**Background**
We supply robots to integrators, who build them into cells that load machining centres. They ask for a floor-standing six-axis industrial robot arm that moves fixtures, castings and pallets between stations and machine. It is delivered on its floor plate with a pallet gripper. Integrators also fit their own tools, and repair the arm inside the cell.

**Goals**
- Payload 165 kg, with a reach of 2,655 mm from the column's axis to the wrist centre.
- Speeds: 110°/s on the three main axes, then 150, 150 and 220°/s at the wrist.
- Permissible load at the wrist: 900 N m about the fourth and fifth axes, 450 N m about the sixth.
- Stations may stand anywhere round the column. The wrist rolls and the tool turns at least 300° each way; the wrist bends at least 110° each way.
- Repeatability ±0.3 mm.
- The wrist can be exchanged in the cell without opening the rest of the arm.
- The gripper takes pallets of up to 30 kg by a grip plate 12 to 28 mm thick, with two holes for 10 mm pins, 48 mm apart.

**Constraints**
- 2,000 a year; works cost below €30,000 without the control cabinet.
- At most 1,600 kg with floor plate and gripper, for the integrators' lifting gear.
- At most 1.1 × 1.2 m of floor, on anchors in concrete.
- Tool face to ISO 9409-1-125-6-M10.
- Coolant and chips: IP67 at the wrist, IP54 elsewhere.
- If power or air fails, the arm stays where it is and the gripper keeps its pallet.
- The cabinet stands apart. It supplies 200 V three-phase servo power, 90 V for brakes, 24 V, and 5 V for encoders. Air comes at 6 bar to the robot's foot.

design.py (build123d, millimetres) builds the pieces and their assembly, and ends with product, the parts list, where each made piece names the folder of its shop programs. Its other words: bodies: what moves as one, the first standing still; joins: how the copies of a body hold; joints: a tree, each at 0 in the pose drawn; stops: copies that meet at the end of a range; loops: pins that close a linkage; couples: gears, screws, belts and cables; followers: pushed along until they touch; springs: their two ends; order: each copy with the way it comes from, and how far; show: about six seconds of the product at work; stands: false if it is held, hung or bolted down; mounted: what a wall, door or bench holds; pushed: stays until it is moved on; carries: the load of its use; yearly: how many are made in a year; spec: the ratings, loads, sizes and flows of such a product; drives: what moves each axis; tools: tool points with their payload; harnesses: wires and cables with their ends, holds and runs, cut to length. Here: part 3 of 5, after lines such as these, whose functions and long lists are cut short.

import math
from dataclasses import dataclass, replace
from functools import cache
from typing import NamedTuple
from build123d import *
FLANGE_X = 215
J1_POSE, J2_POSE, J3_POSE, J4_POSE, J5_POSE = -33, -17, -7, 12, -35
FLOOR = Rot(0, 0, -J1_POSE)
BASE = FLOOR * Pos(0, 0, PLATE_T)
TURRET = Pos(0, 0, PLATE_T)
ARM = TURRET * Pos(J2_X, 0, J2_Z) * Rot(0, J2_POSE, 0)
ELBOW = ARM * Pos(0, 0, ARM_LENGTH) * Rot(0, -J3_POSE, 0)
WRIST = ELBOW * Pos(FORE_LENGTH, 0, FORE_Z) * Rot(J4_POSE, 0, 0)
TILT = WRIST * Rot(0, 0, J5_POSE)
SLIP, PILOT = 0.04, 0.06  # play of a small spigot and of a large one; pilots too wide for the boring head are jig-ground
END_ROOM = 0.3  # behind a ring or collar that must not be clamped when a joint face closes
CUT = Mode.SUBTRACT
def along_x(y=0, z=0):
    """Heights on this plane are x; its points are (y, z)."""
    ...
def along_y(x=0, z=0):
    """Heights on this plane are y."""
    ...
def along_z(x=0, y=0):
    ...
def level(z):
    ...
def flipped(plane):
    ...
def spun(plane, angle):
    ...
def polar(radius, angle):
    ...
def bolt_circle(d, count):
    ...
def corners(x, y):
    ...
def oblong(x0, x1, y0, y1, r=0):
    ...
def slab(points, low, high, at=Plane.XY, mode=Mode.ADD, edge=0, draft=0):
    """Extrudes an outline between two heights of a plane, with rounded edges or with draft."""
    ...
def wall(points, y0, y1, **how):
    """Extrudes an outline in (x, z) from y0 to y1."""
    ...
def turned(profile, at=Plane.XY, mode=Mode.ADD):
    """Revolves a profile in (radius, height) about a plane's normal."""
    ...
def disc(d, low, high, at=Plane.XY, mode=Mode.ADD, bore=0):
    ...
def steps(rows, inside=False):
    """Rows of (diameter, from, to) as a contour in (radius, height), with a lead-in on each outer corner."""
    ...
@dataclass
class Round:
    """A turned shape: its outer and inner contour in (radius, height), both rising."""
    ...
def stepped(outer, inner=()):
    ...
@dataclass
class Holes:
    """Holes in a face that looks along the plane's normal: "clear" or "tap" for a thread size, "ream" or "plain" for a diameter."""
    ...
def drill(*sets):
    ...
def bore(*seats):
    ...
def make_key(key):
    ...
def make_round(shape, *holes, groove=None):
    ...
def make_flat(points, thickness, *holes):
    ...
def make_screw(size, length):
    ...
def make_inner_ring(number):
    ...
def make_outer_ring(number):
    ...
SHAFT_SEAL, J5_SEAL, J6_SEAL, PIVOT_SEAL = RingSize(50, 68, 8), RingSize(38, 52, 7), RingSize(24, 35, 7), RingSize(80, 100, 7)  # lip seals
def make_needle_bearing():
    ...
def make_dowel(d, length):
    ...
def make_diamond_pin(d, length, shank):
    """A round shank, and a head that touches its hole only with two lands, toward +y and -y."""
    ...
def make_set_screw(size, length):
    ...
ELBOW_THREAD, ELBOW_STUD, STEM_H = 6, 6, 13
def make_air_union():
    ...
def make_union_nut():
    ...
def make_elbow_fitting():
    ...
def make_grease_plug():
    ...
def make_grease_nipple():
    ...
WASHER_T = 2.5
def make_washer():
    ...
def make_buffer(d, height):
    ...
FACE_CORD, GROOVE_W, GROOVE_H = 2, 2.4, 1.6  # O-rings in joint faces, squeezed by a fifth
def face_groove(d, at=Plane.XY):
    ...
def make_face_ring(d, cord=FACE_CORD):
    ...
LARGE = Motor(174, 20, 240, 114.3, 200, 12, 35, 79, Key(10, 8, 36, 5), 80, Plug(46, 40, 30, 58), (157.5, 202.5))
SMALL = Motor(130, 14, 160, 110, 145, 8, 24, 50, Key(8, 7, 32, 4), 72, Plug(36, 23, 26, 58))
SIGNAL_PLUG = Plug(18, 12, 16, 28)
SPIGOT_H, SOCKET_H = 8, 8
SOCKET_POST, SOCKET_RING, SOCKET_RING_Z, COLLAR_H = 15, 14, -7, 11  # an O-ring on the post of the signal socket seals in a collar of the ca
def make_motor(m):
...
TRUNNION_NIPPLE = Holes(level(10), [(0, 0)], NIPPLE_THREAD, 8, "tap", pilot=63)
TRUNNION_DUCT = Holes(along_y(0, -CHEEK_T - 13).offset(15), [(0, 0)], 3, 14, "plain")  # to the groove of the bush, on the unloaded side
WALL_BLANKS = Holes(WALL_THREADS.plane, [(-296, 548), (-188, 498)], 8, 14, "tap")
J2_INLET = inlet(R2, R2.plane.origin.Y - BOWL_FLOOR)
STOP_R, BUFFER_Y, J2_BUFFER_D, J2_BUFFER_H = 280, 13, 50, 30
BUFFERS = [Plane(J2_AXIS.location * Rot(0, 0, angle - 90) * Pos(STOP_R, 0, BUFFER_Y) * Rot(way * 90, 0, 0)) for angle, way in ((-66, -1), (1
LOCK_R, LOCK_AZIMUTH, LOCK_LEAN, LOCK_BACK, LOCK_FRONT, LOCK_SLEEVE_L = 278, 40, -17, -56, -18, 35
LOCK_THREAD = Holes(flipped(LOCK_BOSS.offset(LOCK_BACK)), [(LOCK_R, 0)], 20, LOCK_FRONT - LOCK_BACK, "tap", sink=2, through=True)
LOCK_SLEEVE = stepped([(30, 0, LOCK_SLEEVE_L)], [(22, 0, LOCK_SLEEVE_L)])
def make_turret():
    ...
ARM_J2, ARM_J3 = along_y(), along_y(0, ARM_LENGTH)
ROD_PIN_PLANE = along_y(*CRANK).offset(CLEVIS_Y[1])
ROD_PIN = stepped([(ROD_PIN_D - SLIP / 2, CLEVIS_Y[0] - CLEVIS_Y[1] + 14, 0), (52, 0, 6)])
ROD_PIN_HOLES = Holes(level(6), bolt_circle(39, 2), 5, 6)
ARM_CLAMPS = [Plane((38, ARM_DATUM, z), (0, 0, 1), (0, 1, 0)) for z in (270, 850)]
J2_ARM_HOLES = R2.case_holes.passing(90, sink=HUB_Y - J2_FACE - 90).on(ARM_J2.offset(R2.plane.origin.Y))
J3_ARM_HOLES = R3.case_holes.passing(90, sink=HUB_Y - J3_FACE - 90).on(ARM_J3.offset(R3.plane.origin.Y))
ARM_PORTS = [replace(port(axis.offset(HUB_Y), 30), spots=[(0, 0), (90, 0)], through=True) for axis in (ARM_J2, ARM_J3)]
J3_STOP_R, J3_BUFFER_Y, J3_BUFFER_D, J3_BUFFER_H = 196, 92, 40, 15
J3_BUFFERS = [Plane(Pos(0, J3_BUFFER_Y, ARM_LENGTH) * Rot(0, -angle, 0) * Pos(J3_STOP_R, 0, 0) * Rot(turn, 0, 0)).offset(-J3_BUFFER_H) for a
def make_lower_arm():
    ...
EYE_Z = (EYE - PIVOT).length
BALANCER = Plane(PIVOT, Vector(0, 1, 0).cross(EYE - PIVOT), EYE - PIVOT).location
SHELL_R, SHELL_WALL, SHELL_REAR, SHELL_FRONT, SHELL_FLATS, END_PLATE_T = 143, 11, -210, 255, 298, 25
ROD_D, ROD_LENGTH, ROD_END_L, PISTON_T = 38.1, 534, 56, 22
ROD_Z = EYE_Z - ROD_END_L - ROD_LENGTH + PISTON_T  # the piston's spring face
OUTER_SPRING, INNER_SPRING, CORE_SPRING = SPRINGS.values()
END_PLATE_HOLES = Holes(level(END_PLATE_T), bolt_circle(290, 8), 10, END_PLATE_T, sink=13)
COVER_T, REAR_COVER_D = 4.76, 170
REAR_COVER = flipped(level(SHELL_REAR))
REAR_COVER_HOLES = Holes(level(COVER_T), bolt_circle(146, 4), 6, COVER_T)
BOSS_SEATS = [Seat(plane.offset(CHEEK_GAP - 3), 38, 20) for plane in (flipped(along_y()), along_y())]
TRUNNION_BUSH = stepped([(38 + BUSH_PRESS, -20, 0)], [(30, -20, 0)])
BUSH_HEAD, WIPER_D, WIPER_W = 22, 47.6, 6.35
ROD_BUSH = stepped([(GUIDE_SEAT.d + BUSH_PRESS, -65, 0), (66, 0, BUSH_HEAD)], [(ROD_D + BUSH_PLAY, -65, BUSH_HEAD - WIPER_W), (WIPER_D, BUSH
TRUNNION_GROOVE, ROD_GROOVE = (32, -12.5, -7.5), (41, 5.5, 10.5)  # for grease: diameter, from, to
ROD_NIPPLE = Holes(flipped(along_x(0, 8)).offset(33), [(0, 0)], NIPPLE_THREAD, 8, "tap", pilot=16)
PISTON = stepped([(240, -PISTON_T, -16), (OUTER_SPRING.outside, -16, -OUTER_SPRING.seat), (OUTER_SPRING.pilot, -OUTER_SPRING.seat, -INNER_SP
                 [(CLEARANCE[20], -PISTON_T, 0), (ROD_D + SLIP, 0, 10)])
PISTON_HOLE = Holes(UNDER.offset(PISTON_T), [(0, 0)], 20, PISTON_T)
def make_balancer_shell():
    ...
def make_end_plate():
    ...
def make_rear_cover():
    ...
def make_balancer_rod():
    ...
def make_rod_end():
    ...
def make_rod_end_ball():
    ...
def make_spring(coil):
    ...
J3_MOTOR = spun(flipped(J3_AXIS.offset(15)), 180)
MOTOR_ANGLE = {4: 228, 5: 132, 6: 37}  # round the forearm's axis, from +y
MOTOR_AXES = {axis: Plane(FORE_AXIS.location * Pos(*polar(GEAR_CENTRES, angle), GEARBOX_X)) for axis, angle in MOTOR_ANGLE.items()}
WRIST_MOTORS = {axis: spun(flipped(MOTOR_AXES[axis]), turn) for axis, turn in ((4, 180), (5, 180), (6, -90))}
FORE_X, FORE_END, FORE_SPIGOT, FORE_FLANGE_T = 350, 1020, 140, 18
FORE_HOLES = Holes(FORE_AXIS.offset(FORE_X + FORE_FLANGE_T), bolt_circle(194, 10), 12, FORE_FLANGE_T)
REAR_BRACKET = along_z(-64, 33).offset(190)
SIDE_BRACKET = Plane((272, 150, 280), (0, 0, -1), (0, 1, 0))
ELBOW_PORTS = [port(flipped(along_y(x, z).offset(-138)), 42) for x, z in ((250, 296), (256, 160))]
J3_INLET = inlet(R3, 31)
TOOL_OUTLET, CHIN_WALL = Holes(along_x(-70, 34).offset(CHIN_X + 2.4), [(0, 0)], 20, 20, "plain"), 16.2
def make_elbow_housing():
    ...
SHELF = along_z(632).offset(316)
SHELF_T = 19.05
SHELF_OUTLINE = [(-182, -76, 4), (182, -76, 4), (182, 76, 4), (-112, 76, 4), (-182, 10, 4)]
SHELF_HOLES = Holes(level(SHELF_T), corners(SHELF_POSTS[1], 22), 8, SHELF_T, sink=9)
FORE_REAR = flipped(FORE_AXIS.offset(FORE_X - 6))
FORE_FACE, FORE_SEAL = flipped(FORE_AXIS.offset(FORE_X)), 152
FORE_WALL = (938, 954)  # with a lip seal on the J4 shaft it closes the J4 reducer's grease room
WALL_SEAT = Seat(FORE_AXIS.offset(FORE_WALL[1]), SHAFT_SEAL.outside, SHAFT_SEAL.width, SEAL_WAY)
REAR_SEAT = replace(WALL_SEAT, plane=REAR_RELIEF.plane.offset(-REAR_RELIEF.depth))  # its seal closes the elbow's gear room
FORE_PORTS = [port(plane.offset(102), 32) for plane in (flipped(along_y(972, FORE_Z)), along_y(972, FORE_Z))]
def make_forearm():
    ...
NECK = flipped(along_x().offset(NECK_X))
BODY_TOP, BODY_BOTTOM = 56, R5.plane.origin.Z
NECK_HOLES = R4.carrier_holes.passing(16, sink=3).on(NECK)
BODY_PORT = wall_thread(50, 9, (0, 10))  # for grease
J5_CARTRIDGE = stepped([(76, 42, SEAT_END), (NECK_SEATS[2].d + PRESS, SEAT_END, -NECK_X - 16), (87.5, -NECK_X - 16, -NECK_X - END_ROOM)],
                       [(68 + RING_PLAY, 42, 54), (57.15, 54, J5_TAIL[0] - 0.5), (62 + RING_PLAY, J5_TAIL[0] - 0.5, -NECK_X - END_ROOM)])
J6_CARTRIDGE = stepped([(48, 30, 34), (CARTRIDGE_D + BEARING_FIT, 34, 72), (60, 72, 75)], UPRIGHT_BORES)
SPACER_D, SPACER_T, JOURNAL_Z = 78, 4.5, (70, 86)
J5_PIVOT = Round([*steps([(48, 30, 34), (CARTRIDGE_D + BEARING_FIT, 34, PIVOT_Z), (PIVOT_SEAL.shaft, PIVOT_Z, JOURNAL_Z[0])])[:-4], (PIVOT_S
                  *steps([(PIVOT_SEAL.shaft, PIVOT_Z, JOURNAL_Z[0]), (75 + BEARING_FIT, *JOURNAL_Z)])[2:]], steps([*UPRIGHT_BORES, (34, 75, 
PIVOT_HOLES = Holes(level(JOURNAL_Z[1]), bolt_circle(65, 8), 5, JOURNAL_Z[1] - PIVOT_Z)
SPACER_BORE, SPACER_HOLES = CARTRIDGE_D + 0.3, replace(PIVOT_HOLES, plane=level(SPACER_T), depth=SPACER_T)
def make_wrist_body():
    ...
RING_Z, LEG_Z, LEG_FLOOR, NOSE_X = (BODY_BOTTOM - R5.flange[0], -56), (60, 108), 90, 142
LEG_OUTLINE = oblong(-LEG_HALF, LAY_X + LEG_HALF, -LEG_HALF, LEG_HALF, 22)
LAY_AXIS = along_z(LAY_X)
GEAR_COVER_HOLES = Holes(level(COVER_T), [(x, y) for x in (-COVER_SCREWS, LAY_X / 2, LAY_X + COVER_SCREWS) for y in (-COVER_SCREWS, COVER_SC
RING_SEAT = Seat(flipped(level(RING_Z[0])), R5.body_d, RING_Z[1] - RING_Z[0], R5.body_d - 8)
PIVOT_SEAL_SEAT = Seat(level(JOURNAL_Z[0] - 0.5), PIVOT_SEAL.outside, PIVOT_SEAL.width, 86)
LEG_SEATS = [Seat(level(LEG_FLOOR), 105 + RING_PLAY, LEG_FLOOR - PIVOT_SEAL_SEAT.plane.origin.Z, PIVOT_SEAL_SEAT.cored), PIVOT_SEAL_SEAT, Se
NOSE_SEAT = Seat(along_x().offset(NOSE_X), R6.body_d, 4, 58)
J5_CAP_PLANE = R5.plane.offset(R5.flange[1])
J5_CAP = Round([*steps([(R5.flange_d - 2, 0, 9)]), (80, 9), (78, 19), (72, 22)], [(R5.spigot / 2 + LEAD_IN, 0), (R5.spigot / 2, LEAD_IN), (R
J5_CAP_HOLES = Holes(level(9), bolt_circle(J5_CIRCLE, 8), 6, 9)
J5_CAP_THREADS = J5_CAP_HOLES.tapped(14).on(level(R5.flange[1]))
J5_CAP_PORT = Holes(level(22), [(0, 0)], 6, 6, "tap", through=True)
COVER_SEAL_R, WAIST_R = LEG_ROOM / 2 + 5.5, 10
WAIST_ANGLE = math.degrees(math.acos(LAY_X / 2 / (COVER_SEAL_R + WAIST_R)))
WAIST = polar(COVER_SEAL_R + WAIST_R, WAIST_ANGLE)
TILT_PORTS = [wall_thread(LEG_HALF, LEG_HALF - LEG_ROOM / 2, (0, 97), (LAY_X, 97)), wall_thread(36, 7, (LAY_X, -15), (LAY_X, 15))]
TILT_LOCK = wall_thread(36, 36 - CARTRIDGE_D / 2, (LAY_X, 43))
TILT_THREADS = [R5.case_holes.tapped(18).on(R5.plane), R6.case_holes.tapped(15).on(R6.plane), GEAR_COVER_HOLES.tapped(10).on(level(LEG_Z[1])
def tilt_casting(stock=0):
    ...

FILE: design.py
def cover_seal(wider=0):
    """The line of the O-ring round both spur gears."""
    r, waist = COVER_SEAL_R + wider, WAIST[1] - WAIST_R + wider
    x, y = polar(r, WAIST_ANGLE)
    with BuildSketch() as seal:
        with BuildLine():
            ThreePointArc((x, y), (-r, 0), (x, -y))
            ThreePointArc((x, -y), (LAY_X / 2, -waist), (LAY_X - x, -y))
            ThreePointArc((LAY_X - x, -y), (LAY_X + r, 0), (LAY_X - x, y))
            ThreePointArc((LAY_X - x, y), (LAY_X / 2, waist), (x, y))
        make_face()
    return seal.sketch


def make_cover_ring():
    path = cover_seal().wire()
    with BuildPart() as ring:
        with BuildSketch(Plane(path @ 0, z_dir=path % 0)):
            Circle(FACE_CORD / 2)
        sweep(path=path)
    return ring.part


def make_tilt_housing():
    with BuildPart() as housing:
        add(tilt_casting())
        bore(RING_SEAT, *LEG_SEATS, NOSE_SEAT)
        extrude(level(LEG_Z[1]) * cover_seal(GROOVE_W / 2).cut(cover_seal(-GROOVE_W / 2)), -GROOVE_H, mode=CUT)
        drill(*TILT_THREADS)
    return housing.part


def make_j5_case():
    with BuildPart() as case:
        add(make_reducer_case(R5))
        drill(J5_CAP_THREADS)
    return case.part


# The tool face is ISO 9409-1-125-6-M10
TOOL_FACE = along_x().offset(FLANGE_X)
FLANGE_T = FLANGE_X - R6.plane.origin.X
TOOL_FLANGE = stepped([(160, -FLANGE_T - 4, 0)], [(R6.carrier_d, -FLANGE_T - 4, -FLANGE_T), (0, -FLANGE_T, -8), (80, -8, 0)])  # its web closes the wrist's grease room
FLANGE_HOLES = R6.carrier_holes.passing(6, sink=FLANGE_T - 6).on(flipped(level(-FLANGE_T)))
TOOL_THREADS = Holes(Plane.XY, bolt_circle(125, 6), 10, FLANGE_T + 4, "tap", through=True)
TOOL_DOWEL = Holes(Plane.XY, [polar(62.5, 0)], 10, 11, "ream")

# ---------------------------------------------------------------- gripper and valve box
# Air crosses J6 in a rotary union: the adapter turns in the swivel ring, which lies between the tool flange and the adapter's collar
ADAPTER_T, SWIVEL_LAND, COLLAR_Z = 30, 152, 26
LAND_RAMP = [(SWIVEL_LAND / 2 - 0.7, 0), (SWIVEL_LAND / 2, 2)]  # for the seals
ADAPTER = Round([*steps([(80 - 2 * SLIP, -6, 0), (SWIVEL_LAND, 0, COLLAR_Z)])[:3], *LAND_RAMP, (SWIVEL_LAND / 2, COLLAR_Z), *steps([(160, COLLAR_Z, ADAPTER_T)])], steps([(50, -6, ADAPTER_T)], inside=True))
ADAPTER_HOLES = TOOL_THREADS.passing(17, sink=ADAPTER_T - 17)
ADAPTER_DOWEL = TOOL_DOWEL.opposite(11)
GRIPPER = Pos(FLANGE_X + ADAPTER_T, 0, 0)
GRIPPER_HOLES = Holes(along_x().offset(10), [(y, z) for y in (-48, 48) for z in (-12, 12)], 8, 10)
ADAPTER_THREADS = Holes(level(ADAPTER_T), GRIPPER_HOLES.spots, 8, 18, "tap")
TINE_T, FINGER_T, GRIP_STROKE = 31.75, 25.4, 25
TINE, FINGER = along_z(12).offset(-8), along_z(94).offset(-70)
TINE_OUTLINE, FINGER_OUTLINE = oblong(0, 300, -25.4, 25.4), oblong(0, 218, -25.4, 25.4)
TINE_HOLES = Holes(level(TINE_T), [(x, y) for x in (12, 36) for y in (-14, 14)], 8, TINE_T, sink=9)
FINGER_HOLES = Holes(level(FINGER_T), [(14, -14), (14, 14)], 8, FINGER_T, sink=9)
PALLET_PINS = Holes(level(FINGER_T), [(154, 0), (202, 0)], 10, 13, "ream")  # they enter the grip plate, 12 to 28 thick, of a pallet of up to 30 kg
AIR_DUCT, DUCT_R, DUCT_ANGLE = 4, 48, 240  # between two of the adapter's bolts, and on into the gripper's base
AIR_OUTLET = along_z(*polar(DUCT_R, DUCT_ANGLE)).offset(ADAPTER_T)
ADAPTER_DUCTS = [Holes(Plane(Rot(0, 0, DUCT_ANGLE) * along_x(0, COLLAR_Z / 2).location).offset(SWIVEL_LAND / 2), [(0, 0)], AIR_DUCT, SWIVEL_LAND / 2 - DUCT_R + 3, "plain"),
                 Holes(AIR_OUTLET, [(0, 0)], AIR_DUCT, ADAPTER_T - COLLAR_Z / 2 + 3, "plain")]
GRIPPER_PORT = Holes(along_x(), [polar(DUCT_R, DUCT_ANGLE)], AIR_DUCT, 0, "plain").opposite(12)
GUIDE_X, SLIDE_Z = 84, (-82, -34)  # the jaw runs on needle rollers between hardened rails


def guide_section(play=0, beyond=0):
    half = [(GUIDE_X + beyond, 18 - play), (GUIDE_X - 5 - play, 18 - play), (GUIDE_X - 5 - play, 26 - play), (GUIDE_X - 13 + play, 26 - play)]
    return half + [(x, -y) for x, y in half[::-1]]


def make_gripper_body():
    with BuildPart() as body:
        slab(oblong(-58, 58, -24, 24, 6), 0, 10, along_x())
        slab(oblong(-38, 38, SLIDE_Z[0], -8, 8), 0, GUIDE_X, along_x())
        slab(guide_section(), SLIDE_Z[0], SLIDE_Z[1] + GRIP_STROKE, mode=CUT)
        drill(GRIPPER_HOLES, GRIPPER_PORT, TINE_HOLES.tapped(15).on(TINE))
    return body.part


def make_gripper_jaw():
    with BuildPart() as jaw:
        slab(guide_section(0.05, 2), *SLIDE_Z)
        (low, high), (x, _, z) = SLIDE_Z, FINGER.origin
        wall([(GUIDE_X + 0.2, low), (x + 28, low), (x + 28, z), (x, z), (x, high - 10), (GUIDE_X + 0.2, high)], -26, 26)
        drill(FINGER_HOLES.tapped(12).on(FINGER))
    return jaw.part


# The swivel ring's middle is z = 0; the stay's slot is at +x, the hose's port at -x
SWIVEL_D, SWIVEL_BORE, SWIVEL_HALF = 170, SWIVEL_LAND + 0.6, COLLAR_Z / 2 - END_ROOM  # it stands 5 proud of the tool flange
SWIVEL_RING = stepped([(SWIVEL_D, -SWIVEL_HALF, SWIVEL_HALF)], [(SWIVEL_BORE, -SWIVEL_HALF, SWIVEL_HALF)])
QUAD_CORD, QUAD_GLAND, STRIP_W, STRIP_T, STRIP_PLAY = 2.62, 2.25, 2.5, 1.55, 0.1  # seals, squeezed by a seventh and greased, and guide strips
QUAD_Z, STRIP_Z, STRIP_D = (-5.6, 5.6), (-9.6, 9.6), SWIVEL_LAND + STRIP_PLAY + 2 * STRIP_T
SWIVEL_GROOVES = [("air groove", SWIVEL_BORE + 4, 4.15, [0]), ("seal grooves", SWIVEL_LAND + 2 * QUAD_GLAND, 3.15, QUAD_Z), ("guide grooves", STRIP_D, 2.65, STRIP_Z)]
SWIVEL_PORT = Holes(flipped(along_x()).offset(SWIVEL_D / 2), [(0, 0)], ELBOW_THREAD, ELBOW_STUD + 2, "tap", sink=0.5, pilot=12)
# The stay lies under two screws of the J6 reducer's case, on the far side; its tongue keeps the ring from turning, and lets it float
STAY_T, STAY_R, STAY_X, STAY_W, TONGUE_W, STAY_H, STAY_TURN = 3.04, 3.2, 82, 44, 16, 53, -11.25
STAY_FOOT = [(64, STAY_W / 2, 0), (70, 0, R6.body_d / 2 + 0.5), (64, -STAY_W / 2, 0)]  # round the case's nose
STAY_LEG = [(-STAY_W / 2, 10, 4), (-TONGUE_W / 2, 30, 4), (-TONGUE_W / 2, STAY_H, 2), (TONGUE_W / 2, STAY_H, 2), (TONGUE_W / 2, 30, 4), (STAY_W / 2, 10, 4)]
STAY_HOLES = Holes(level(STAY_T), [polar(J6_CASE_SPOTS[0][0], angle) for angle in (STAY_TURN, -STAY_TURN)], R6.case_holes.size, STAY_T)
SLOT_FLOOR, SLOT_W = along_x().offset(STAY_X - 1), TONGUE_W + 0.4


def make_swivel_ring():
    with BuildPart() as ring:
        turned(SWIVEL_RING.profile)
        for _, d, width, heights in SWIVEL_GROOVES:
            for z in heights:
                disc(d, z - width / 2, z + width / 2, mode=CUT)
        slab(oblong(-SLOT_W / 2, SLOT_W / 2, -COLLAR_Z, COLLAR_Z), 0, 10, SLOT_FLOOR, CUT)
        drill(SWIVEL_PORT)
    return ring.part

def make_guide_strip():
    with BuildPart() as strip:
        disc(STRIP_D, -STRIP_W / 2, STRIP_W / 2, bore=STRIP_D - 2 * STRIP_T)
        wall(oblong(-2.5, 2.5, -STRIP_W, STRIP_W), 0, STRIP_D, mode=CUT)  # the gap between its ends
    return strip.part


def make_swivel_stay():
    with BuildPart() as stay:
        back, half = STAY_X + STAY_T, STAY_W / 2
        wall([(0, 0), (back, 0, STAY_R + STAY_T), (back, STAY_H), (STAY_X, STAY_H), (STAY_X, STAY_T, STAY_R), (0, STAY_T)], -half, half)
        slab([*STAY_FOOT, (back, -half), (back, half)], 0, STAY_H, mode=Mode.INTERSECT)
        slab([*STAY_LEG, (half, 0), (-half, 0)], 0, back, along_x(), Mode.INTERSECT)
        drill(STAY_HOLES)
    return stay.part


HOSE_D = 6
HOSE_CLIP = spun(FORE_AXIS.offset(FORE_END + 26), 165)
CLIP_EYE = along_z(R4.flange_d / 2 + 9)


def make_hose_clip():
    with BuildPart() as clip:
        r = R4.flange_d / 2
        disc(R4.flange_d + 3.6, -3.8, 3.8)
        slab(oblong(r - 2, CLIP_EYE.origin.X + 6, -6, 6, 3), -6, 6)
        disc(R4.flange_d, -6, 6, mode=CUT)
        disc(HOSE_D, -6, 6, CLIP_EYE, CUT)
    return clip.part


BOX = SHELF.offset(SHELF_T)
BOX_X, BOX_Y, BOX_H, BOX_WALL, LID_H = 103, 74, 102, 3, 12
BOX_HOLES = Holes(level(BOX_WALL), corners(78, 52), 5, BOX_WALL)
LID_HOLES = Holes(level(BOX_H + LID_H), corners(BOX_X - 9, BOX_Y - 9), 4, LID_H, sink=5)
GLANDS = [flipped(along_x(0, 52).offset(-BOX_X)), along_x(-48, 30).offset(BOX_X), along_y(-40, 30).offset(BOX_Y)]  # the last lets the valve's exhaust out
GLAND_HOLES = [Holes(plane, [(0, 0)], d, BOX_WALL, "plain") for plane, d in zip(GLANDS, (20, 12, 12))]
VALVE = along_z(10, -30).offset(BOX_WALL)
VALVE_HOLES = Holes(level(30), [(-14, 0), (14, 0)], 4, 30)
BOARD = along_z(20, 32).offset(BOX_WALL + 8)
BOARD_X, BOARD_Y, BOARD_T = 30, 20, 1.6
BOARD_HOLES = Holes(level(BOARD_T), corners(BOARD_X - 4, BOARD_Y - 4), 3, BOARD_T)
BOX_THREADS = [LID_HOLES.tapped(12), BOARD_HOLES.tapped(8).on(BOARD)]
SHELF_THREADS = [BOX_HOLES.tapped(12).on(level(SHELF_T)), VALVE_HOLES.tapped(11, BOX_WALL).on(VALVE).on(level(SHELF_T))]


def make_box():
    with BuildPart() as box:
        slab(oblong(-BOX_X, BOX_X, -BOX_Y, BOX_Y, 7), 0, BOX_H)
        slab(oblong(BOX_WALL - BOX_X, BOX_X - BOX_WALL, BOX_WALL - BOX_Y, BOX_Y - BOX_WALL, 4), BOX_WALL, BOX_H, mode=CUT)
        for x, y in LID_HOLES.spots:
            disc(14, BOX_WALL, BOX_H, along_z(x, y))
        for mouth in BOARD_HOLES.on(BOARD).mouths:
            disc(7, -8 - BOARD_T, -BOARD_T, Plane(mouth))
        drill(BOX_HOLES, *BOX_THREADS, *GLAND_HOLES, replace(VALVE_HOLES, plane=VALVE, depth=BOX_WALL))
    return box.part


def make_box_lid():
    with BuildPart() as lid:
        slab(oblong(-BOX_X - 3, BOX_X + 3, -BOX_Y - 3, BOX_Y + 3, 9), BOX_H, BOX_H + LID_H, edge=2)
        slab(oblong(16 - BOX_X, BOX_X - 16, BOX_WALL - BOX_Y, BOX_Y - BOX_WALL, 4), BOX_H, BOX_H + LID_H - BOX_WALL, mode=CUT)
        for x in (-90, 50):
            disc(7, x, x + 40, along_x(-BOX_Y - 4, BOX_H + 1))  # hinge knuckles
        drill(LID_HOLES)
    return lid.part


def make_grommet(hole, lead, grip=BOX_WALL):
    with BuildPart() as grommet:
        r = hole / 2
        turned([(lead / 2, -grip - 2), (r + 1, -grip - 2), (r + 1, -grip), (r, -grip), (r, 0), (r + 4, 0), (r + 4, 4), (lead / 2 + 2, 16), (lead / 2, 16)])
    return grommet.part


def make_vent():
    with BuildPart() as vent:
        r = GLAND_HOLES[2].size / 2
        turned([(3, -BOX_WALL - 2), (r + 1, -BOX_WALL - 2), (r + 1, -BOX_WALL), (r, -BOX_WALL), (r, 0), (r + 3, 0), (r + 3, 4, 2), (3, 4)])
    return vent.part


def make_valve():
    with BuildPart() as valve:
        slab(oblong(-24, 24, -12, 12, 2), 0, 30)
        slab(oblong(-9, 9, -11, 11, 3), 30, 58)
        drill(VALVE_HOLES)
    return valve.part


# ---------------------------------------------------------------- pieces that share a recipe
def make_cable_pipe():
    return make_round(CABLE_PIPE, PIPE_HOLES)


def make_pipe_liner():
    return make_round(PIPE_LINER)


def make_stop_post():
    return make_round(STOP_POST)


def make_swing_stop():
    return make_flat(STOP_OUTLINE, STOP_T, STOP_EYE)


def make_lock_sleeve():
    return make_round(LOCK_SLEEVE)


def make_trunnion_pin():
    return make_round(TRUNNION_PIN, TRUNNION_HOLES, TRUNNION_NIPPLE, TRUNNION_DUCT)


def make_trunnion_bush():
    return make_round(TRUNNION_BUSH, groove=TRUNNION_GROOVE)


def make_rod_bush():
    return make_round(ROD_BUSH, ROD_NIPPLE, groove=ROD_GROOVE)


def make_rod_pin():
    return make_round(ROD_PIN, ROD_PIN_HOLES)


def make_piston():
    return make_round(PISTON)


def make_outer_spring():
    return make_spring(OUTER_SPRING)


def make_inner_spring():
    return make_spring(INNER_SPRING)


def make_core_spring():
    return make_spring(CORE_SPRING)


def make_centre_gear():
    return make_spur(CENTRE_GEAR)


def make_j1_pinion():
    return make_spur(J1_PINION)


def make_j4_pinion():
    return make_spur(PINIONS[4])


def make_j5_pinion():
    return make_spur(PINIONS[5])


def make_j6_pinion():
    return make_spur(PINIONS[6])


def make_j4_wheel():
    return make_spur(J4_WHEEL)


def make_j5_wheel():
    return make_spur(J5_WHEEL)


def make_j6_wheel():
    return make_spur(J6_WHEEL)


def make_j6_spur_gear():
    return make_spur(J6_SPUR)


def make_j5_mitre_pinion():
    return make_mitre(J5_PINION)


def make_j5_mitre():
    return make_mitre(J5_MITRE)


def make_j6_mitre_pinion():
    return make_mitre(J6_PINION)


def make_j6_mitre():
    return make_mitre(J6_MITRE)


def make_j6_end_mitre():
    return make_mitre(J6_END_MITRE)


def make_j4_shaft():
    return make_shaft(J4_SHAFT)


def make_j5_shaft():
    return make_shaft(J5_SHAFT)


def make_j6_shaft():
    return make_shaft(J6_SHAFT)


def make_seal_sleeve():
    return make_round(SEAL_SLEEVE)


def make_upright_shaft():
    return make_shaft(UPRIGHT_SHAFT)


def make_j5_cartridge():
    return make_round(J5_CARTRIDGE)


def make_j6_cartridge():
    return make_round(J6_CARTRIDGE)


def make_j5_pivot():
    return make_round(J5_PIVOT, PIVOT_HOLES)


def make_mesh_spacer():
    with BuildPart() as spacer:
        disc(SPACER_D, 0, SPACER_T, bore=SPACER_BORE)
        drill(SPACER_HOLES)
    return spacer.part


def make_bearing_retainer():
    with BuildPart() as retainer:
        disc(RETAINER_D, 0, RETAINER_T, bore=RETAINER_BORE)
        drill(RETAINER_HOLES)
    return retainer.part


def make_gear_cover():
    return make_flat(LEG_OUTLINE, COVER_T, GEAR_COVER_HOLES)


def make_j5_cap():
    return make_round(J5_CAP, J5_CAP_HOLES, J5_CAP_PORT)


def make_tool_flange():
    return make_round(TOOL_FLANGE, FLANGE_HOLES, TOOL_THREADS, TOOL_DOWEL)


def make_tool_adapter():
    with BuildPart() as adapter:
        turned(ADAPTER.profile)
        face_groove(DUCT_RING, AIR_OUTLET)
        drill(ADAPTER_HOLES, ADAPTER_THREADS, ADAPTER_DOWEL, *ADAPTER_DUCTS)
    return adapter.part


def make_tine():
    return make_flat(TINE_OUTLINE, TINE_T, TINE_HOLES)


def make_finger():
    return make_flat(FINGER_OUTLINE, FINGER_T, FINGER_HOLES, PALLET_PINS)


def make_shelf():
    return make_flat(SHELF_OUTLINE, SHELF_T, SHELF_HOLES, *SHELF_THREADS)


def make_valve_board():
    return make_flat(oblong(-BOARD_X, BOARD_X, -BOARD_Y, BOARD_Y), BOARD_T, BOARD_HOLES)


def make_large_cap():
    return make_encoder_cap(LARGE)


def make_small_cap():
    return make_encoder_cap(SMALL)


def make_large_gasket():
    return make_cap_gasket(LARGE)


def make_small_gasket():
    return make_cap_gasket(SMALL)


# ---------------------------------------------------------------- where the copies stand
def at(frame, *planes):
    for plane in planes:
        frame = frame * plane.location
    return frame


def up(z, turn=0):
    return Pos(0, 0, z) * Rot(0, 0, turn)


MOTOR_AT = {1: at(TURRET, J1_MOTOR), 2: at(TURRET, J2_MOTOR), 3: at(ELBOW, J3_MOTOR), **{axis: at(ELBOW, plane) for axis, plane in WRIST_MOTORS.items()}}
ARM_AXES, WRIST_AXES = (1, 2, 3), (4, 5, 6)
MOTOR = {axis: LARGE if axis in ARM_AXES else SMALL for axis in MOTOR_AT}
REDUCER = dict(zip(MOTOR_AT, (R1, R2, R3, R4, R5, R6)))
CARRIER_AT = {1: at(BASE, R1.plane), 2: at(TURRET, R2.plane), 3: at(ELBOW, R3.plane), 4: at(WRIST, NECK), 5: at(WRIST, R5.plane), 6: at(TILT, R6.plane)}
CASE_AT = {1: at(TURRET, R1.plane), 2: at(ARM, ARM_J2.offset(R2.plane.origin.Y)), 3: at(ARM, ARM_J3.offset(R3.plane.origin.Y)), 4: at(ELBOW, R4.plane), 5: at(TILT, R5.plane), 6: at(TILT, R6.plane)}
SHAFT_LINE = at(ELBOW, FORE_AXIS) * Rot(0, 0, J4_POSE)
PINION_AT = {axis: at(ELBOW, MOTOR_AXES[axis]) * up(0, meshing(J4_POSE, WHEEL_TEETH, PINION_TEETH, MOTOR_ANGLE[axis])) for axis in WRIST_AXES}
OVER = Rot(180, 0, 0)
ROTOR_AT = {1: MOTOR_AT[1] * up(0, meshing(0, CENTRE_GEAR.teeth, J1_PINION.teeth, -90)), 2: MOTOR_AT[2], 3: MOTOR_AT[3], **{axis: PINION_AT[axis] * OVER for axis in WRIST_AXES}}
BACKWARD = at(WRIST, flipped(along_x()))
J5_MITRE_AT = WRIST * OVER * up(0, 180 / J5_MITRE.teeth)
FIRST_TURN = 180 / J6_MITRE.teeth
SECOND_TURN = meshing(FIRST_TURN - J5_POSE, J6_SPUR.teeth, J6_SPUR.teeth, 0)
UPRIGHTS = [WRIST * up(0, FIRST_TURN), at(TILT, LAY_AXIS) * up(0, SECOND_TURN)]
J6_MITRE_AT = at(TILT, Plane((LAY_X, 0, 0), (0, 0, 1), (1, 0, 0))) * up(0, FIRST_TURN - SECOND_TURN)
TOOL, HAND, BOX_AT, PANEL_AT = at(TILT, TOOL_FACE), TILT * GRIPPER, at(ELBOW, BOX), at(BASE, PANEL)
BRACKETS = [at(TURRET, MAST), at(ELBOW, SIDE_BRACKET), at(ELBOW, REAR_BRACKET), at(BASE, BASE_BRACKET)]
MAIN_BUNDLE, ARM_BUNDLE = 30, 23
CLAMPS = [at(BRACKETS[3], BRACKET_CLAMP), *(at(BRACKETS[0], plane) for plane in MAST_CLAMPS), at(TURRET, TABLE_CLAMP), *(at(ARM, plane) for plane in ARM_CLAMPS), at(BRACKETS[1], BRACKET_CLAMP), at(BRACKETS[2], CROSS_CLAMP)]
POWER_PLUG_AT = {axis: at(MOTOR_AT[axis], spun(MOTOR[axis].power_socket, turn)) for axis, turn in zip(MOTOR, (-90, 180, 0, -115, -135, -55))}
SIGNAL_PLUG_AT = {axis: at(MOTOR_AT[axis], spun(MOTOR[axis].signal_socket, turn)) for axis, turn in zip(MOTOR, (0, 0, 75, -25, -45, 60))}
PORTS = [frame * mouth * up(-holes.sink) for frame, sets in ((TURRET, [*TABLE_PORTS, J2_INLET]), (ARM, ARM_PORTS), (ELBOW, [*ELBOW_PORTS, *FORE_PORTS, J3_INLET]), (BASE, [J1_INLET])) for holes in sets for mouth in holes.mouths]
WRIST_PORTS = [frame * mouth for frame, sets in ((WRIST, [BODY_PORT]), (at(TILT, J5_CAP_PLANE), [J5_CAP_PORT]), (TILT, TILT_PORTS)) for holes in sets for mouth in holes.mouths]
SET_SCREW_AT = TILT * TILT_LOCK.mouths[0] * up(8.5 - TILT_LOCK.depth)
CAP_AT = {axis: at(MOTOR_AT[axis], m.cap_seat) for axis, m in MOTOR.items()}
ROD_BUSH_AT, STOP_AT = BALANCER * up(SHELL_FRONT + END_PLATE_T), at(TURRET, STOP_PIVOT)
LOCK_AT = TURRET * LOCK_THREAD.mouths[0] * up(-LOCK_THREAD.sink)
NIPPLES = [*(at(TURRET, plane, TRUNNION_NIPPLE.plane) for plane in TRUNNIONS), at(ROD_BUSH_AT, ROD_NIPPLE.plane)]
IN_GROOVE = up(-GROOVE_H / 2)
CASE_SEAL_AT = {axis: CASE_AT[axis] * up(r.flange[1]) * IN_GROOVE for axis, r in REDUCER.items()}
CARRIER_SEAL_AT = {axis: at(CARRIER_AT[axis], UNDER) * IN_GROOVE for axis, r in REDUCER.items() if r.carrier_seal}
SWIVEL_AT, STAY_AT = TOOL * up(COLLAR_Z / 2, STAY_TURN), TOOL * up(-FLANGE_T - R6.flange[0], STAY_TURN)
UNION_AT, HOSE_ELBOW_AT = PANEL_AT * AIR_INLET.mouths[0], SWIVEL_AT * SWIVEL_PORT.mouths[0] * up(-SWIVEL_PORT.sink, -20)
UPRIGHT_HOLDERS = ("J5 pivot-1", "J6 cartridge-1")

BEARINGS = {  # number: place, the copy in the inner ring, the copy round the outer ring
    "6824": [(TURRET * up(350), "J1 input gear-1", "Table-1")],
    "6912": [(SHAFT_LINE * up(x), "J4 wheel-1", "Forearm-1") for x in (344, 357)],
    "6908": [(SHAFT_LINE * up(WHEEL_X[4]), "J5 wheel-1", "J4 wheel-1"), (BACKWARD * up(J5_TAIL[0]), "J5 mitre pinion-1", "J5 cartridge-1")],
    "6909": [(BACKWARD * up(42), "J5 mitre pinion-1", "J5 cartridge-1")],
    "6804": [(BACKWARD * up(J6_TAIL[0]), "J6 mitre pinion-1", "J5 mitre pinion-1")],
    "6805": [(SHAFT_LINE * up(231), "J6 wheel-1", "Elbow housing-1"),
             *((place * up(z), f"J6 mitre-{k + 1}", UPRIGHT_HOLDERS[k]) for k, place in enumerate(UPRIGHTS) for z in (30, 37)),
             (SHAFT_LINE * up(WHEEL_X[5]), "J6 wheel-1", "J5 wheel-1")],
    "6002": [(place * up(66), f"Upright shaft-{k + 1}", UPRIGHT_HOLDERS[k]) for k, place in enumerate(UPRIGHTS)],
    "6915": [(WRIST * up(JOURNAL_Z[0]), "J5 pivot-1", "Tilt housing-1")],
}

SCREWS = {  # name: length, then each frame with its holes
    "Foot bolt": (60, (BASE, FOOT_HOLES)),
    "J1 carrier bolt": (45, (BASE, BASE_HOLES)),
    "J1 case bolt": (70, (CASE_AT[1], R1.case_holes)),
    "Pipe screw": (16, (CARRIER_AT[1], PIPE_HOLES)),
    "Cover screw": (12, (PANEL_AT, PANEL_HOLES), (at(BALANCER, REAR_COVER), REAR_COVER_HOLES), (TURRET, DECK_BLANK)),
    "Blanking screw": (10, (BASE, BASE_BLANK), (TURRET, WALL_BLANKS)),
    "Socket screw": (10, *((at(PANEL_AT, s.plane), s.holes) for s in SOCKETS), (at(PANEL_AT, BATTERY), BATTERY_HOLES)),
    "Earth screw": (12, (at(PANEL_AT, EARTH_BAR), EARTH_BAR_HOLES)),
    "Turret bolt": (50, (TURRET, TURRET_HOLES)),
    "Pedestal bolt": (70, (TURRET, PEDESTAL_HOLES)),
    "Lock bolt": (70, (TURRET, LOCK_THREAD.passing(LOCK_SLEEVE_L - LOCK_THREAD.sink))),
    "Draw bolt": (70, *((ROTOR_AT[axis], LARGE.draw_thread.passing(DRAW_GRIP)) for axis in ARM_AXES)),
    "Pinion bolt": (25, *((ROTOR_AT[axis], SMALL.draw_thread.passing(PINION_WEB)) for axis in WRIST_AXES)),
    "Large motor bolt": (35, *((MOTOR_AT[axis], LARGE.holes) for axis in ARM_AXES)),
    "Small motor bolt": (25, *((MOTOR_AT[axis], SMALL.holes) for axis in WRIST_AXES)),
    "Cap screw": (10, *((CAP_AT[axis], m.cap_holes) for axis, m in MOTOR.items())),
    "J2 carrier bolt": (140, (CARRIER_AT[2], R2.carrier_holes)),
    "J3 carrier bolt": (120, (CARRIER_AT[3], R3.carrier_holes)),
    "Arm bolt": (110, (ARM, J2_ARM_HOLES), (ARM, J3_ARM_HOLES)),
    "Trunnion screw": (16, *((at(TURRET, plane), TRUNNION_HOLES) for plane in TRUNNIONS)),
    "Rod pin screw": (16, (at(ARM, ROD_PIN_PLANE), ROD_PIN_HOLES)),
    "End plate bolt": (30, (BALANCER * up(SHELL_FRONT), END_PLATE_HOLES)),
    "Piston bolt": (55, (BALANCER * up(ROD_Z), PISTON_HOLE)),
    "Forearm bolt": (40, (ELBOW * Pos(WASHER_T, 0, 0), FORE_HOLES)),
    "Retainer screw": (16, (at(ELBOW, FORE_REAR), RETAINER_HOLES)),
    "J4 case bolt": (65, (CASE_AT[4], R4.case_holes)),
    "Wrist bolt": (30, (WRIST, NECK_HOLES)),
    "J5 carrier bolt": (70, (CARRIER_AT[5], R5.carrier_holes)),
    "J5 case bolt": (35, (CASE_AT[5], R5.case_holes)),
    "Pivot screw": (40, (WRIST, PIVOT_HOLES)),
    "J5 cap bolt": (20, (at(TILT, J5_CAP_PLANE), J5_CAP_HOLES)),
    "J6 case bolt": (55, (CASE_AT[6], replace(R6.case_holes, spots=J6_CASE_SPOTS[1:-1])), (STAY_AT, STAY_HOLES)),
    "Gear cover screw": (12, (TILT * up(LEG_Z[1]), GEAR_COVER_HOLES)),
    "Flange bolt": (16, (TOOL, FLANGE_HOLES)),
    "Adapter bolt": (30, (TOOL, ADAPTER_HOLES)),
    "Gripper screw": (25, (HAND, GRIPPER_HOLES), (at(HAND, FINGER), FINGER_HOLES)),
    "Tine screw": (35, (at(HAND, TINE), TINE_HOLES)),
    "Shelf screw": (25, (at(ELBOW, SHELF), SHELF_HOLES)),
    "Box screw": (12, (BOX_AT, BOX_HOLES)),
    "Lid screw": (16, (BOX_AT, LID_HOLES)),
    "Valve screw": (40, (at(BOX_AT, VALVE), VALVE_HOLES)),
    "Board screw": (8, (at(BOX_AT, BOARD), BOARD_HOLES)),
    "Bracket screw": (16, *zip(BRACKETS, (MAST_HOLES, BRACKET_HOLES, HEEL_HOLES, BRACKET_HOLES))),
    "Clamp screw": (45, *((place, CLAMP_HOLES) for place in CLAMPS)),
}


def screws(name):
    length, *sets = SCREWS[name]
    return [frame * mouth * up(-holes.sink) * make_screw(holes.size, length) for frame, holes in sets for mouth in holes.mouths]


def placed(piece, places):
    return [place * piece for place in places]


def rings(make, number):
    return [place * make(number) for place, *_ in BEARINGS[number]]


def key_places(frame, shaft):
    return [frame * shaft.key.place(shaft.d, z) for z in shaft.keys]


if __name__ == "__main__":
    large_at, small_at = [MOTOR_AT[axis] for axis in ARM_AXES], [MOTOR_AT[axis] for axis in WRIST_AXES]
    assembly = Compound(children=[
        FLOOR * make_floor_plate(),  # Floor plate-1
        *placed(make_anchor(), [FLOOR * mouth for mouth in ANCHOR_HOLES.mouths]),  # Anchor
        BASE * make_base(),  # Base-1
        PANEL_AT * make_connector_plate(),  # Connector plate-1
        at(PANEL_AT, POWER_SOCKET.plane) * make_base_socket(POWER_SOCKET),  # Power socket-1
        at(PANEL_AT, SIGNAL_SOCKET.plane) * make_base_socket(SIGNAL_SOCKET),  # Signal socket-1
        at(PANEL_AT, BATTERY) * make_battery_box(),  # Battery box-1
        at(PANEL_AT, EARTH_BAR) * make_earth_bar(),  # Earth terminal-1
        UNION_AT * make_air_union(),  # Air union-1
        UNION_AT * up(-PANEL_T) * OVER * make_union_nut(),  # Union nut-1
        CARRIER_AT[1] * make_cable_pipe(),  # Cable pipe-1
        CARRIER_AT[1] * make_pipe_liner(),  # Pipe liner-1
        TURRET * up(DECK_TOP - 11) * make_lip_seal(PIPE_D, TABLE_SEATS_ABOVE[0].d, 12),  # Pipe seal-1
        TURRET * make_table(),  # Table-1
        at(BASE, POST) * make_stop_post(),  # Stop post-1
        STOP_AT * up((SHOULDER_L - STOP_T) / 2) * make_swing_stop(),  # Swing stop-1
        STOP_AT * make_shoulder_screw(),  # Shoulder screw-1
        TURRET * up(322) * make_centre_gear(),  # Centre gear-1
        ROTOR_AT[1] * OVER * make_j1_pinion(),  # J1 pinion-1
        at(TURRET, ROUND_PIN) * make_dowel(TABLE_DOWELS.size, TURRET_PIN_L),  # Turret dowel-1
        at(TURRET, DIAMOND_PIN) * make_diamond_pin(TABLE_DOWELS.size, TURRET_PIN_L, TABLE_DOWELS.depth),  # Diamond pin-1
        TURRET * make_turret(),  # Turret-1
        LOCK_AT * make_lock_sleeve(),  # Lock sleeve-1
        *placed(make_buffer(J2_BUFFER_D, J2_BUFFER_H), [at(TURRET, plane) for plane in BUFFERS]),  # Stop buffer
        ARM * make_lower_arm(),  # Lower arm-1
        *placed(make_buffer(J3_BUFFER_D, J3_BUFFER_H), [at(ARM, plane) for plane in J3_BUFFERS]),  # Elbow buffer

        BALANCER * make_balancer_shell(),  # Balancer shell-1
        BALANCER * up(SHELL_FRONT) * make_end_plate(),  # End plate-1
        at(BALANCER, REAR_COVER) * make_rear_cover(),  # Rear cover-1
        ROD_BUSH_AT * make_rod_bush(),  # Rod bush-1
        ROD_BUSH_AT * up(BUSH_HEAD) * OVER * make_lip_seal(ROD_D, WIPER_D, WIPER_W),  # Rod wiper-1
        *placed(make_grease_nipple(), NIPPLES),  # Grease nipple
        *placed(make_trunnion_bush(), [at(BALANCER, seat.plane) for seat in BOSS_SEATS]),  # Trunnion bush
        *placed(make_trunnion_pin(), [at(TURRET, plane) for plane in TRUNNIONS]),  # Trunnion pin
        BALANCER * up(ROD_Z) * make_balancer_rod(),  # Balancer rod-1
        BALANCER * up(ROD_Z) * make_piston(),  # Piston-1
        BALANCER * up(ROD_Z - OUTER_SPRING.seat) * make_outer_spring(),  # Outer spring-1
        BALANCER * up(ROD_Z - INNER_SPRING.seat) * make_inner_spring(),  # Inner spring-1
        BALANCER * up(ROD_Z - CORE_SPRING.seat) * make_core_spring(),  # Core spring-1
        BALANCER * up(EYE_Z) * make_rod_end(),  # Rod end-1
        BALANCER * up(EYE_Z) * make_rod_end_ball(),  # Rod end ball-1
        at(ARM, ROD_PIN_PLANE) * make_rod_pin(),  # Rod pin-1

        ELBOW * make_elbow_housing(),  # Elbow housing-1
        ELBOW * make_forearm(),  # Forearm-1
        *placed(make_washer(), [ELBOW * mouth for mouth in FORE_HOLES.mouths]),  # Forearm washer
        *placed(make_lip_seal(*SHAFT_SEAL), [at(ELBOW, flipped(seat.plane)) for seat in (WALL_SEAT, REAR_SEAT)]),  # Shaft seal
        *placed(make_seal_sleeve(), [SHAFT_LINE * up(x) for x in (FORE_WALL[1] - 12, WHEEL_X[4] + J4_HUB)]),  # Seal sleeve
        SHAFT_LINE * up(WHEEL_X[4] + J5_SEAL_FLOOR - J5_SEAL.width) * make_lip_seal(*J5_SEAL),  # J5 hub seal-1
        SHAFT_LINE * up(WHEEL_X[5] + J6_SEAL_FLOOR - J6_SEAL.width) * make_lip_seal(*J6_SEAL),  # J6 hub seal-1
        at(ELBOW, FORE_REAR) * make_bearing_retainer(),  # Bearing retainer-1
        PINION_AT[4] * make_j4_pinion(),  # J4 pinion-1
        PINION_AT[5] * make_j5_pinion(),  # J5 pinion-1
        PINION_AT[6] * make_j6_pinion(),  # J6 pinion-1
        SET_SCREW_AT * make_set_screw(6, 8),  # Set screw-1
        SHAFT_LINE * up(WHEEL_X[4]) * make_j4_wheel(),  # J4 wheel-1
        SHAFT_LINE * up(WHEEL_X[5]) * make_j5_wheel(),  # J5 wheel-1
        SHAFT_LINE * up(WHEEL_X[6]) * make_j6_wheel(),  # J6 wheel-1
        SHAFT_LINE * up(J4_SHAFT.start) * make_j4_shaft(),  # J4 shaft-1
        SHAFT_LINE * up(J5_SHAFT.start) * make_j5_shaft(),  # J5 shaft-1
        SHAFT_LINE * up(J6_SHAFT.start) * make_j6_shaft(),  # J6 shaft-1
        *placed(make_key(FLAT_KEY), key_places(SHAFT_LINE, J4_SHAFT) + key_places(SHAFT_LINE, J5_SHAFT)),  # Flat key
        *placed(make_key(SMALL_KEY), key_places(SHAFT_LINE, J6_SHAFT) + key_places(UPRIGHTS[0], UPRIGHT_SHAFT) + key_places(UPRIGHTS[1], UPRIGHT_SHAFT)),  # Small key

        WRIST * make_wrist_body(),  # Wrist body-1
        BACKWARD * make_j5_cartridge(),  # J5 cartridge-1
        BACKWARD * make_j5_mitre_pinion(),  # J5 mitre pinion-1
        J5_MITRE_AT * make_j5_mitre(),  # J5 mitre-1
        BACKWARD * make_j6_mitre_pinion(),  # J6 mitre pinion-1
        *placed(make_j6_mitre(), UPRIGHTS),  # J6 mitre
        J6_MITRE_AT * make_j6_end_mitre(),  # J6 end mitre-1
        BACKWARD * up(30) * make_needle_bearing(),  # Needle bearing-1
        UPRIGHTS[1] * make_j6_cartridge(),  # J6 cartridge-1
        WRIST * make_j5_pivot(),  # J5 pivot-1
        at(TILT, flipped(PIVOT_SEAL_SEAT.plane)) * make_lip_seal(*PIVOT_SEAL),  # Pivot seal-1
        WRIST * up(BODY_TOP) * make_mesh_spacer(),  # Mesh spacer-1
        *placed(make_upright_shaft(), [place * up(UPRIGHT_SHAFT.start) for place in UPRIGHTS]),  # Upright shaft
        *placed(make_j6_spur_gear(), [place * up(75) for place in UPRIGHTS]),  # J6 spur gear
        TILT * make_tilt_housing(),  # Tilt housing-1
        TILT * up(LEG_Z[1]) * make_gear_cover(),  # Gear cover-1
        at(TILT, J5_CAP_PLANE) * make_j5_cap(),  # J5 cap-1
        TOOL * make_tool_flange(),  # Tool flange-1

        TOOL * TOOL_DOWEL.mouths[0] * up(-TOOL_DOWEL.depth) * make_dowel(10, 20),  # Tool dowel-1
        TOOL * make_tool_adapter(),  # Tool adapter-1
        SWIVEL_AT * make_swivel_ring(),  # Swivel ring-1
        STAY_AT * make_swivel_stay(),  # Swivel stay-1
        *placed(make_face_ring(SWIVEL_LAND + QUAD_GLAND, QUAD_CORD), [SWIVEL_AT * up(z) for z in QUAD_Z]),  # Swivel seal
        *placed(make_guide_strip(), [SWIVEL_AT * up(z) for z in STRIP_Z]),  # Guide strip
        HAND * make_gripper_body(),  # Gripper body-1
        HAND * make_gripper_jaw(),  # Gripper jaw-1
        at(HAND, TINE) * make_tine(),  # Tine-1
        at(HAND, FINGER) * make_finger(),  # Finger-1
        *placed(make_dowel(10, 20), [at(HAND, FINGER) * mouth * up(-PALLET_PINS.depth) for mouth in PALLET_PINS.mouths]),  # Pallet pin
        HOSE_ELBOW_AT * make_elbow_fitting(),  # Hose elbow-1
        at(ELBOW, HOSE_CLIP) * make_hose_clip(),  # Hose clip-1
        at(ELBOW, SHELF) * make_shelf(),  # Shelf-1
        BOX_AT * make_box(),  # Box-1
        BOX_AT * make_box_lid(),  # Box lid-1
        at(BOX_AT, GLANDS[0]) * make_grommet(GLAND_HOLES[0].size, 11),  # Large grommet-1
        at(BOX_AT, GLANDS[1]) * make_grommet(GLAND_HOLES[1].size, 6),  # Small grommet-1
        at(ELBOW, TOOL_OUTLET.plane) * make_grommet(TOOL_OUTLET.size, 11, CHIN_WALL),  # Outlet grommet-1
        at(BOX_AT, GLANDS[2]) * make_vent(),  # Box vent-1
        at(BOX_AT, VALVE) * make_valve(),  # Valve-1
        at(BOX_AT, BOARD) * make_valve_board(),  # Valve board-1

        *placed(make_motor(LARGE), large_at),  # Large motor
        *placed(make_rotor(LARGE), [ROTOR_AT[axis] for axis in ARM_AXES]),  # Large rotor
        *placed(make_brake(LARGE), large_at),  # Large brake
        *placed(make_encoder(LARGE), large_at),  # Large encoder
        *placed(make_large_cap(), [CAP_AT[axis] for axis in ARM_AXES]),  # Large cap
        *placed(make_large_gasket(), [place * up(LARGE.length) for place in large_at]),  # Large gasket
        *placed(make_o_ring(LARGE), [place * up(-SPIGOT_H / 2) for place in large_at]),  # Large O-ring
        *placed(make_motor(SMALL), small_at),  # Small motor
        *placed(make_rotor(SMALL), [ROTOR_AT[axis] for axis in WRIST_AXES]),  # Small rotor
        *placed(make_brake(SMALL), small_at),  # Small brake
        *placed(make_encoder(SMALL), small_at),  # Small encoder
        *placed(make_small_cap(), [CAP_AT[axis] for axis in WRIST_AXES]),  # Small cap
        *placed(make_small_gasket(), [place * up(SMALL.length) for place in small_at]),  # Small gasket
        *placed(make_o_ring(SMALL), [place * up(-SPIGOT_H / 2) for place in small_at]),  # Small O-ring
        *placed(make_face_ring(SOCKET_RING), [at(MOTOR_AT[axis], m.signal_socket) * up(SOCKET_RING_Z) for axis, m in MOTOR.items()]),  # Socket O-ring
        *placed(make_plug(LARGE.plug), [POWER_PLUG_AT[axis] for axis in ARM_AXES]),  # Large plug
        *placed(make_plug(SMALL.plug), [POWER_PLUG_AT[axis] for axis in WRIST_AXES]),  # Small plug
        *placed(make_plug(SIGNAL_PLUG), SIGNAL_PLUG_AT.values()),  # Signal plug

        CASE_AT[1] * make_reducer_case(R1),  # J1 reducer case-1
        CARRIER_AT[1] * make_j1_carrier(),  # J1 carrier-1
        *placed(make_cycloid_disc(R1), [CARRIER_AT[1] * up(R1.at(share)) for share in CYCLOID_DISCS]),  # J1 cycloid disc
        *placed(make_crankshaft(R1), [at(CARRIER_AT[1], crank) for crank in R1.cranks]),  # J1 crankshaft
        *placed(make_main_bearing(R1), [CASE_AT[1] * up(R1.at(share)) for share in MAIN_BEARINGS]),  # J1 main bearing
        CASE_AT[1] * make_j1_input(),  # J1 input gear-1
        CASE_AT[2] * make_reducer_case(R2),  # J2 reducer case-1
        CARRIER_AT[2] * make_reducer_carrier(R2),  # J2 carrier-1
        *placed(make_cycloid_disc(R2), [CARRIER_AT[2] * up(R2.at(share)) for share in CYCLOID_DISCS]),  # J2 cycloid disc
        *placed(make_crankshaft(R2), [at(CARRIER_AT[2], crank) for crank in R2.cranks]),  # J2 crankshaft
        *placed(make_main_bearing(R2), [CASE_AT[2] * up(R2.at(share)) for share in MAIN_BEARINGS]),  # J2 main bearing
        ROTOR_AT[2] * OVER * make_arm_input(R2, J2_MOTOR),  # J2 input gear-1
        CASE_AT[3] * make_reducer_case(R3),  # J3 reducer case-1
        CARRIER_AT[3] * make_reducer_carrier(R3),  # J3 carrier-1
        *placed(make_cycloid_disc(R3), [CARRIER_AT[3] * up(R3.at(share)) for share in CYCLOID_DISCS]),  # J3 cycloid disc
        *placed(make_crankshaft(R3), [at(CARRIER_AT[3], crank) for crank in R3.cranks]),  # J3 crankshaft
        *placed(make_main_bearing(R3), [CASE_AT[3] * up(R3.at(share)) for share in MAIN_BEARINGS]),  # J3 main bearing
        ROTOR_AT[3] * OVER * make_arm_input(R3, J3_MOTOR),  # J3 input gear-1
        CASE_AT[4] * make_reducer_case(R4),  # J4 reducer case-1
        CARRIER_AT[4] * make_reducer_carrier(R4),  # J4 carrier-1
        *placed(make_cycloid_disc(R4), [CARRIER_AT[4] * up(R4.at(share)) for share in CYCLOID_DISCS]),  # J4 cycloid disc
        *placed(make_crankshaft(R4), [at(CARRIER_AT[4], crank) for crank in R4.cranks]),  # J4 crankshaft
        *placed(make_main_bearing(R4), [CASE_AT[4] * up(R4.at(share)) for share in MAIN_BEARINGS]),  # J4 main bearing
        CARRIER_AT[4] * make_j4_input(),  # J4 input gear-1
        CASE_AT[5] * make_j5_case(),  # J5 reducer case-1
        CARRIER_AT[5] * make_reducer_carrier(R5),  # J5 carrier-1
        *placed(make_cycloid_disc(R5), [CARRIER_AT[5] * up(R5.at(share)) for share in CYCLOID_DISCS]),  # J5 cycloid disc
        *placed(make_crankshaft(R5), [at(CARRIER_AT[5], crank) for crank in R5.cranks]),  # J5 crankshaft
        *placed(make_main_bearing(R5), [CASE_AT[5] * up(R5.at(share)) for share in MAIN_BEARINGS]),  # J5 main bearing
        J5_MITRE_AT * up(-BODY_BOTTOM) * make_j5_input(),  # J5 input gear-1
        CASE_AT[6] * make_reducer_case(R6),  # J6 reducer case-1
        CARRIER_AT[6] * make_reducer_carrier(R6),  # J6 carrier-1
        *placed(make_cycloid_disc(R6), [CARRIER_AT[6] * up(R6.at(share)) for share in CYCLOID_DISCS]),  # J6 cycloid disc
        *placed(make_crankshaft(R6), [at(CARRIER_AT[6], crank) for crank in R6.cranks]),  # J6 crankshaft
        *placed(make_main_bearing(R6), [CASE_AT[6] * up(R6.at(share)) for share in MAIN_BEARINGS]),  # J6 main bearing
        J6_MITRE_AT * up(R6.plane.origin.X - LAY_X) * OVER * make_j6_input(),  # J6 input gear-1

        CASE_SEAL_AT[1] * make_face_ring(R1.case_seal),  # J1 case O-ring-1
        CASE_SEAL_AT[2] * make_face_ring(R2.case_seal),  # J2 case O-ring-1
        CASE_SEAL_AT[3] * make_face_ring(R3.case_seal),  # J3 case O-ring-1
        CASE_SEAL_AT[4] * make_face_ring(R4.case_seal),  # J4 case O-ring-1
        CASE_SEAL_AT[5] * make_face_ring(R5.case_seal),  # J5 case O-ring-1
        CASE_SEAL_AT[6] * make_face_ring(R6.case_seal),  # J6 case O-ring-1
        CARRIER_SEAL_AT[1] * make_face_ring(R1.carrier_seal),  # J1 carrier O-ring-1
        CARRIER_SEAL_AT[2] * make_face_ring(R2.carrier_seal),  # J2 carrier O-ring-1
        CARRIER_SEAL_AT[3] * make_face_ring(R3.carrier_seal),  # J3 carrier O-ring-1

        CARRIER_SEAL_AT[4] * make_face_ring(R4.carrier_seal),  # J4 carrier O-ring-1
        CARRIER_SEAL_AT[5] * make_face_ring(R5.carrier_seal),  # J5 carrier O-ring-1
        CARRIER_SEAL_AT[6] * make_face_ring(R6.carrier_seal),  # J6 carrier O-ring-1
        at(ELBOW, FORE_FACE) * IN_GROOVE * make_face_ring(FORE_SEAL),  # Forearm O-ring-1
        at(CARRIER_AT[1], J1_DUCT) * IN_GROOVE * make_face_ring(DUCT_RING),  # Duct O-ring-1
        at(TOOL, AIR_OUTLET) * IN_GROOVE * make_face_ring(DUCT_RING),  # Gripper O-ring-1
        TILT * up(LEG_Z[1]) * IN_GROOVE * make_cover_ring(),  # Cover O-ring-1

        *rings(make_inner_ring, "6002"),  # Bearing 6002 inner
        *rings(make_outer_ring, "6002"),  # Bearing 6002 outer
        *rings(make_inner_ring, "6804"),  # Bearing 6804 inner
        *rings(make_outer_ring, "6804"),  # Bearing 6804 outer
        *rings(make_inner_ring, "6805"),  # Bearing 6805 inner
        *rings(make_outer_ring, "6805"),  # Bearing 6805 outer
        *rings(make_inner_ring, "6824"),  # Bearing 6824 inner
        *rings(make_outer_ring, "6824"),  # Bearing 6824 outer
        *rings(make_inner_ring, "6908"),  # Bearing 6908 inner
        *rings(make_outer_ring, "6908"),  # Bearing 6908 outer
        *rings(make_inner_ring, "6909"),  # Bearing 6909 inner
        *rings(make_outer_ring, "6909"),  # Bearing 6909 outer
        *rings(make_inner_ring, "6912"),  # Bearing 6912 inner
        *rings(make_outer_ring, "6912"),  # Bearing 6912 outer
        *rings(make_inner_ring, "6915"),  # Bearing 6915 inner
        *rings(make_outer_ring, "6915"),  # Bearing 6915 outer

        BRACKETS[0] * make_cable_mast(),  # Cable mast-1
        *placed(make_cable_bracket(), BRACKETS[1:]),  # Cable bracket
        *placed(make_clamp(MAIN_BUNDLE), CLAMPS[:3]),  # Main clamp
        *placed(make_clamp(ARM_BUNDLE), CLAMPS[3:]),  # Arm clamp
        *placed(make_grease_plug(), PORTS),  # Grease plug
        *placed(make_set_screw(6, 6), WRIST_PORTS),  # Grease screw
        *screws("Foot bolt"),  # Foot bolt
        *screws("J1 carrier bolt"),  # J1 carrier bolt
        *screws("J1 case bolt"),  # J1 case bolt
        *screws("Pipe screw"),  # Pipe screw
        *screws("Cover screw"),  # Cover screw
        *screws("Socket screw"),  # Socket screw
        *screws("Earth screw"),  # Earth screw
        *screws("Turret bolt"),  # Turret bolt
        *screws("Pedestal bolt"),  # Pedestal bolt
        *screws("Lock bolt"),  # Lock bolt
        *screws("Draw bolt"),  # Draw bolt
        *screws("Pinion bolt"),  # Pinion bolt
        *screws("Retainer screw"),  # Retainer screw
        *screws("Blanking screw"),  # Blanking screw
        *screws("Large motor bolt"),  # Large motor bolt
        *screws("Small motor bolt"),  # Small motor bolt
        *screws("Cap screw"),  # Cap screw
        *screws("J2 carrier bolt"),  # J2 carrier bolt
        *screws("J3 carrier bolt"),  # J3 carrier bolt
        *screws("Arm bolt"),  # Arm bolt
        *screws("Trunnion screw"),  # Trunnion screw
        *screws("Rod pin screw"),  # Rod pin screw
        *screws("End plate bolt"),  # End plate bolt
        *screws("Piston bolt"),  # Piston bolt
        *screws("Forearm bolt"),  # Forearm bolt
        *screws("J4 case bolt"),  # J4 case bolt
        *screws("Wrist bolt"),  # Wrist bolt
        *screws("J5 carrier bolt"),  # J5 carrier bolt
        *screws("J5 case bolt"),  # J5 case bolt
        *screws("Pivot screw"),  # Pivot screw
        *screws("J5 cap bolt"),  # J5 cap bolt
        *screws("J6 case bolt"),  # J6 case bolt
        *screws("Gear cover screw"),  # Gear cover screw
        *screws("Flange bolt"),  # Flange bolt
        *screws("Adapter bolt"),  # Adapter bolt
        *screws("Gripper screw"),  # Gripper screw
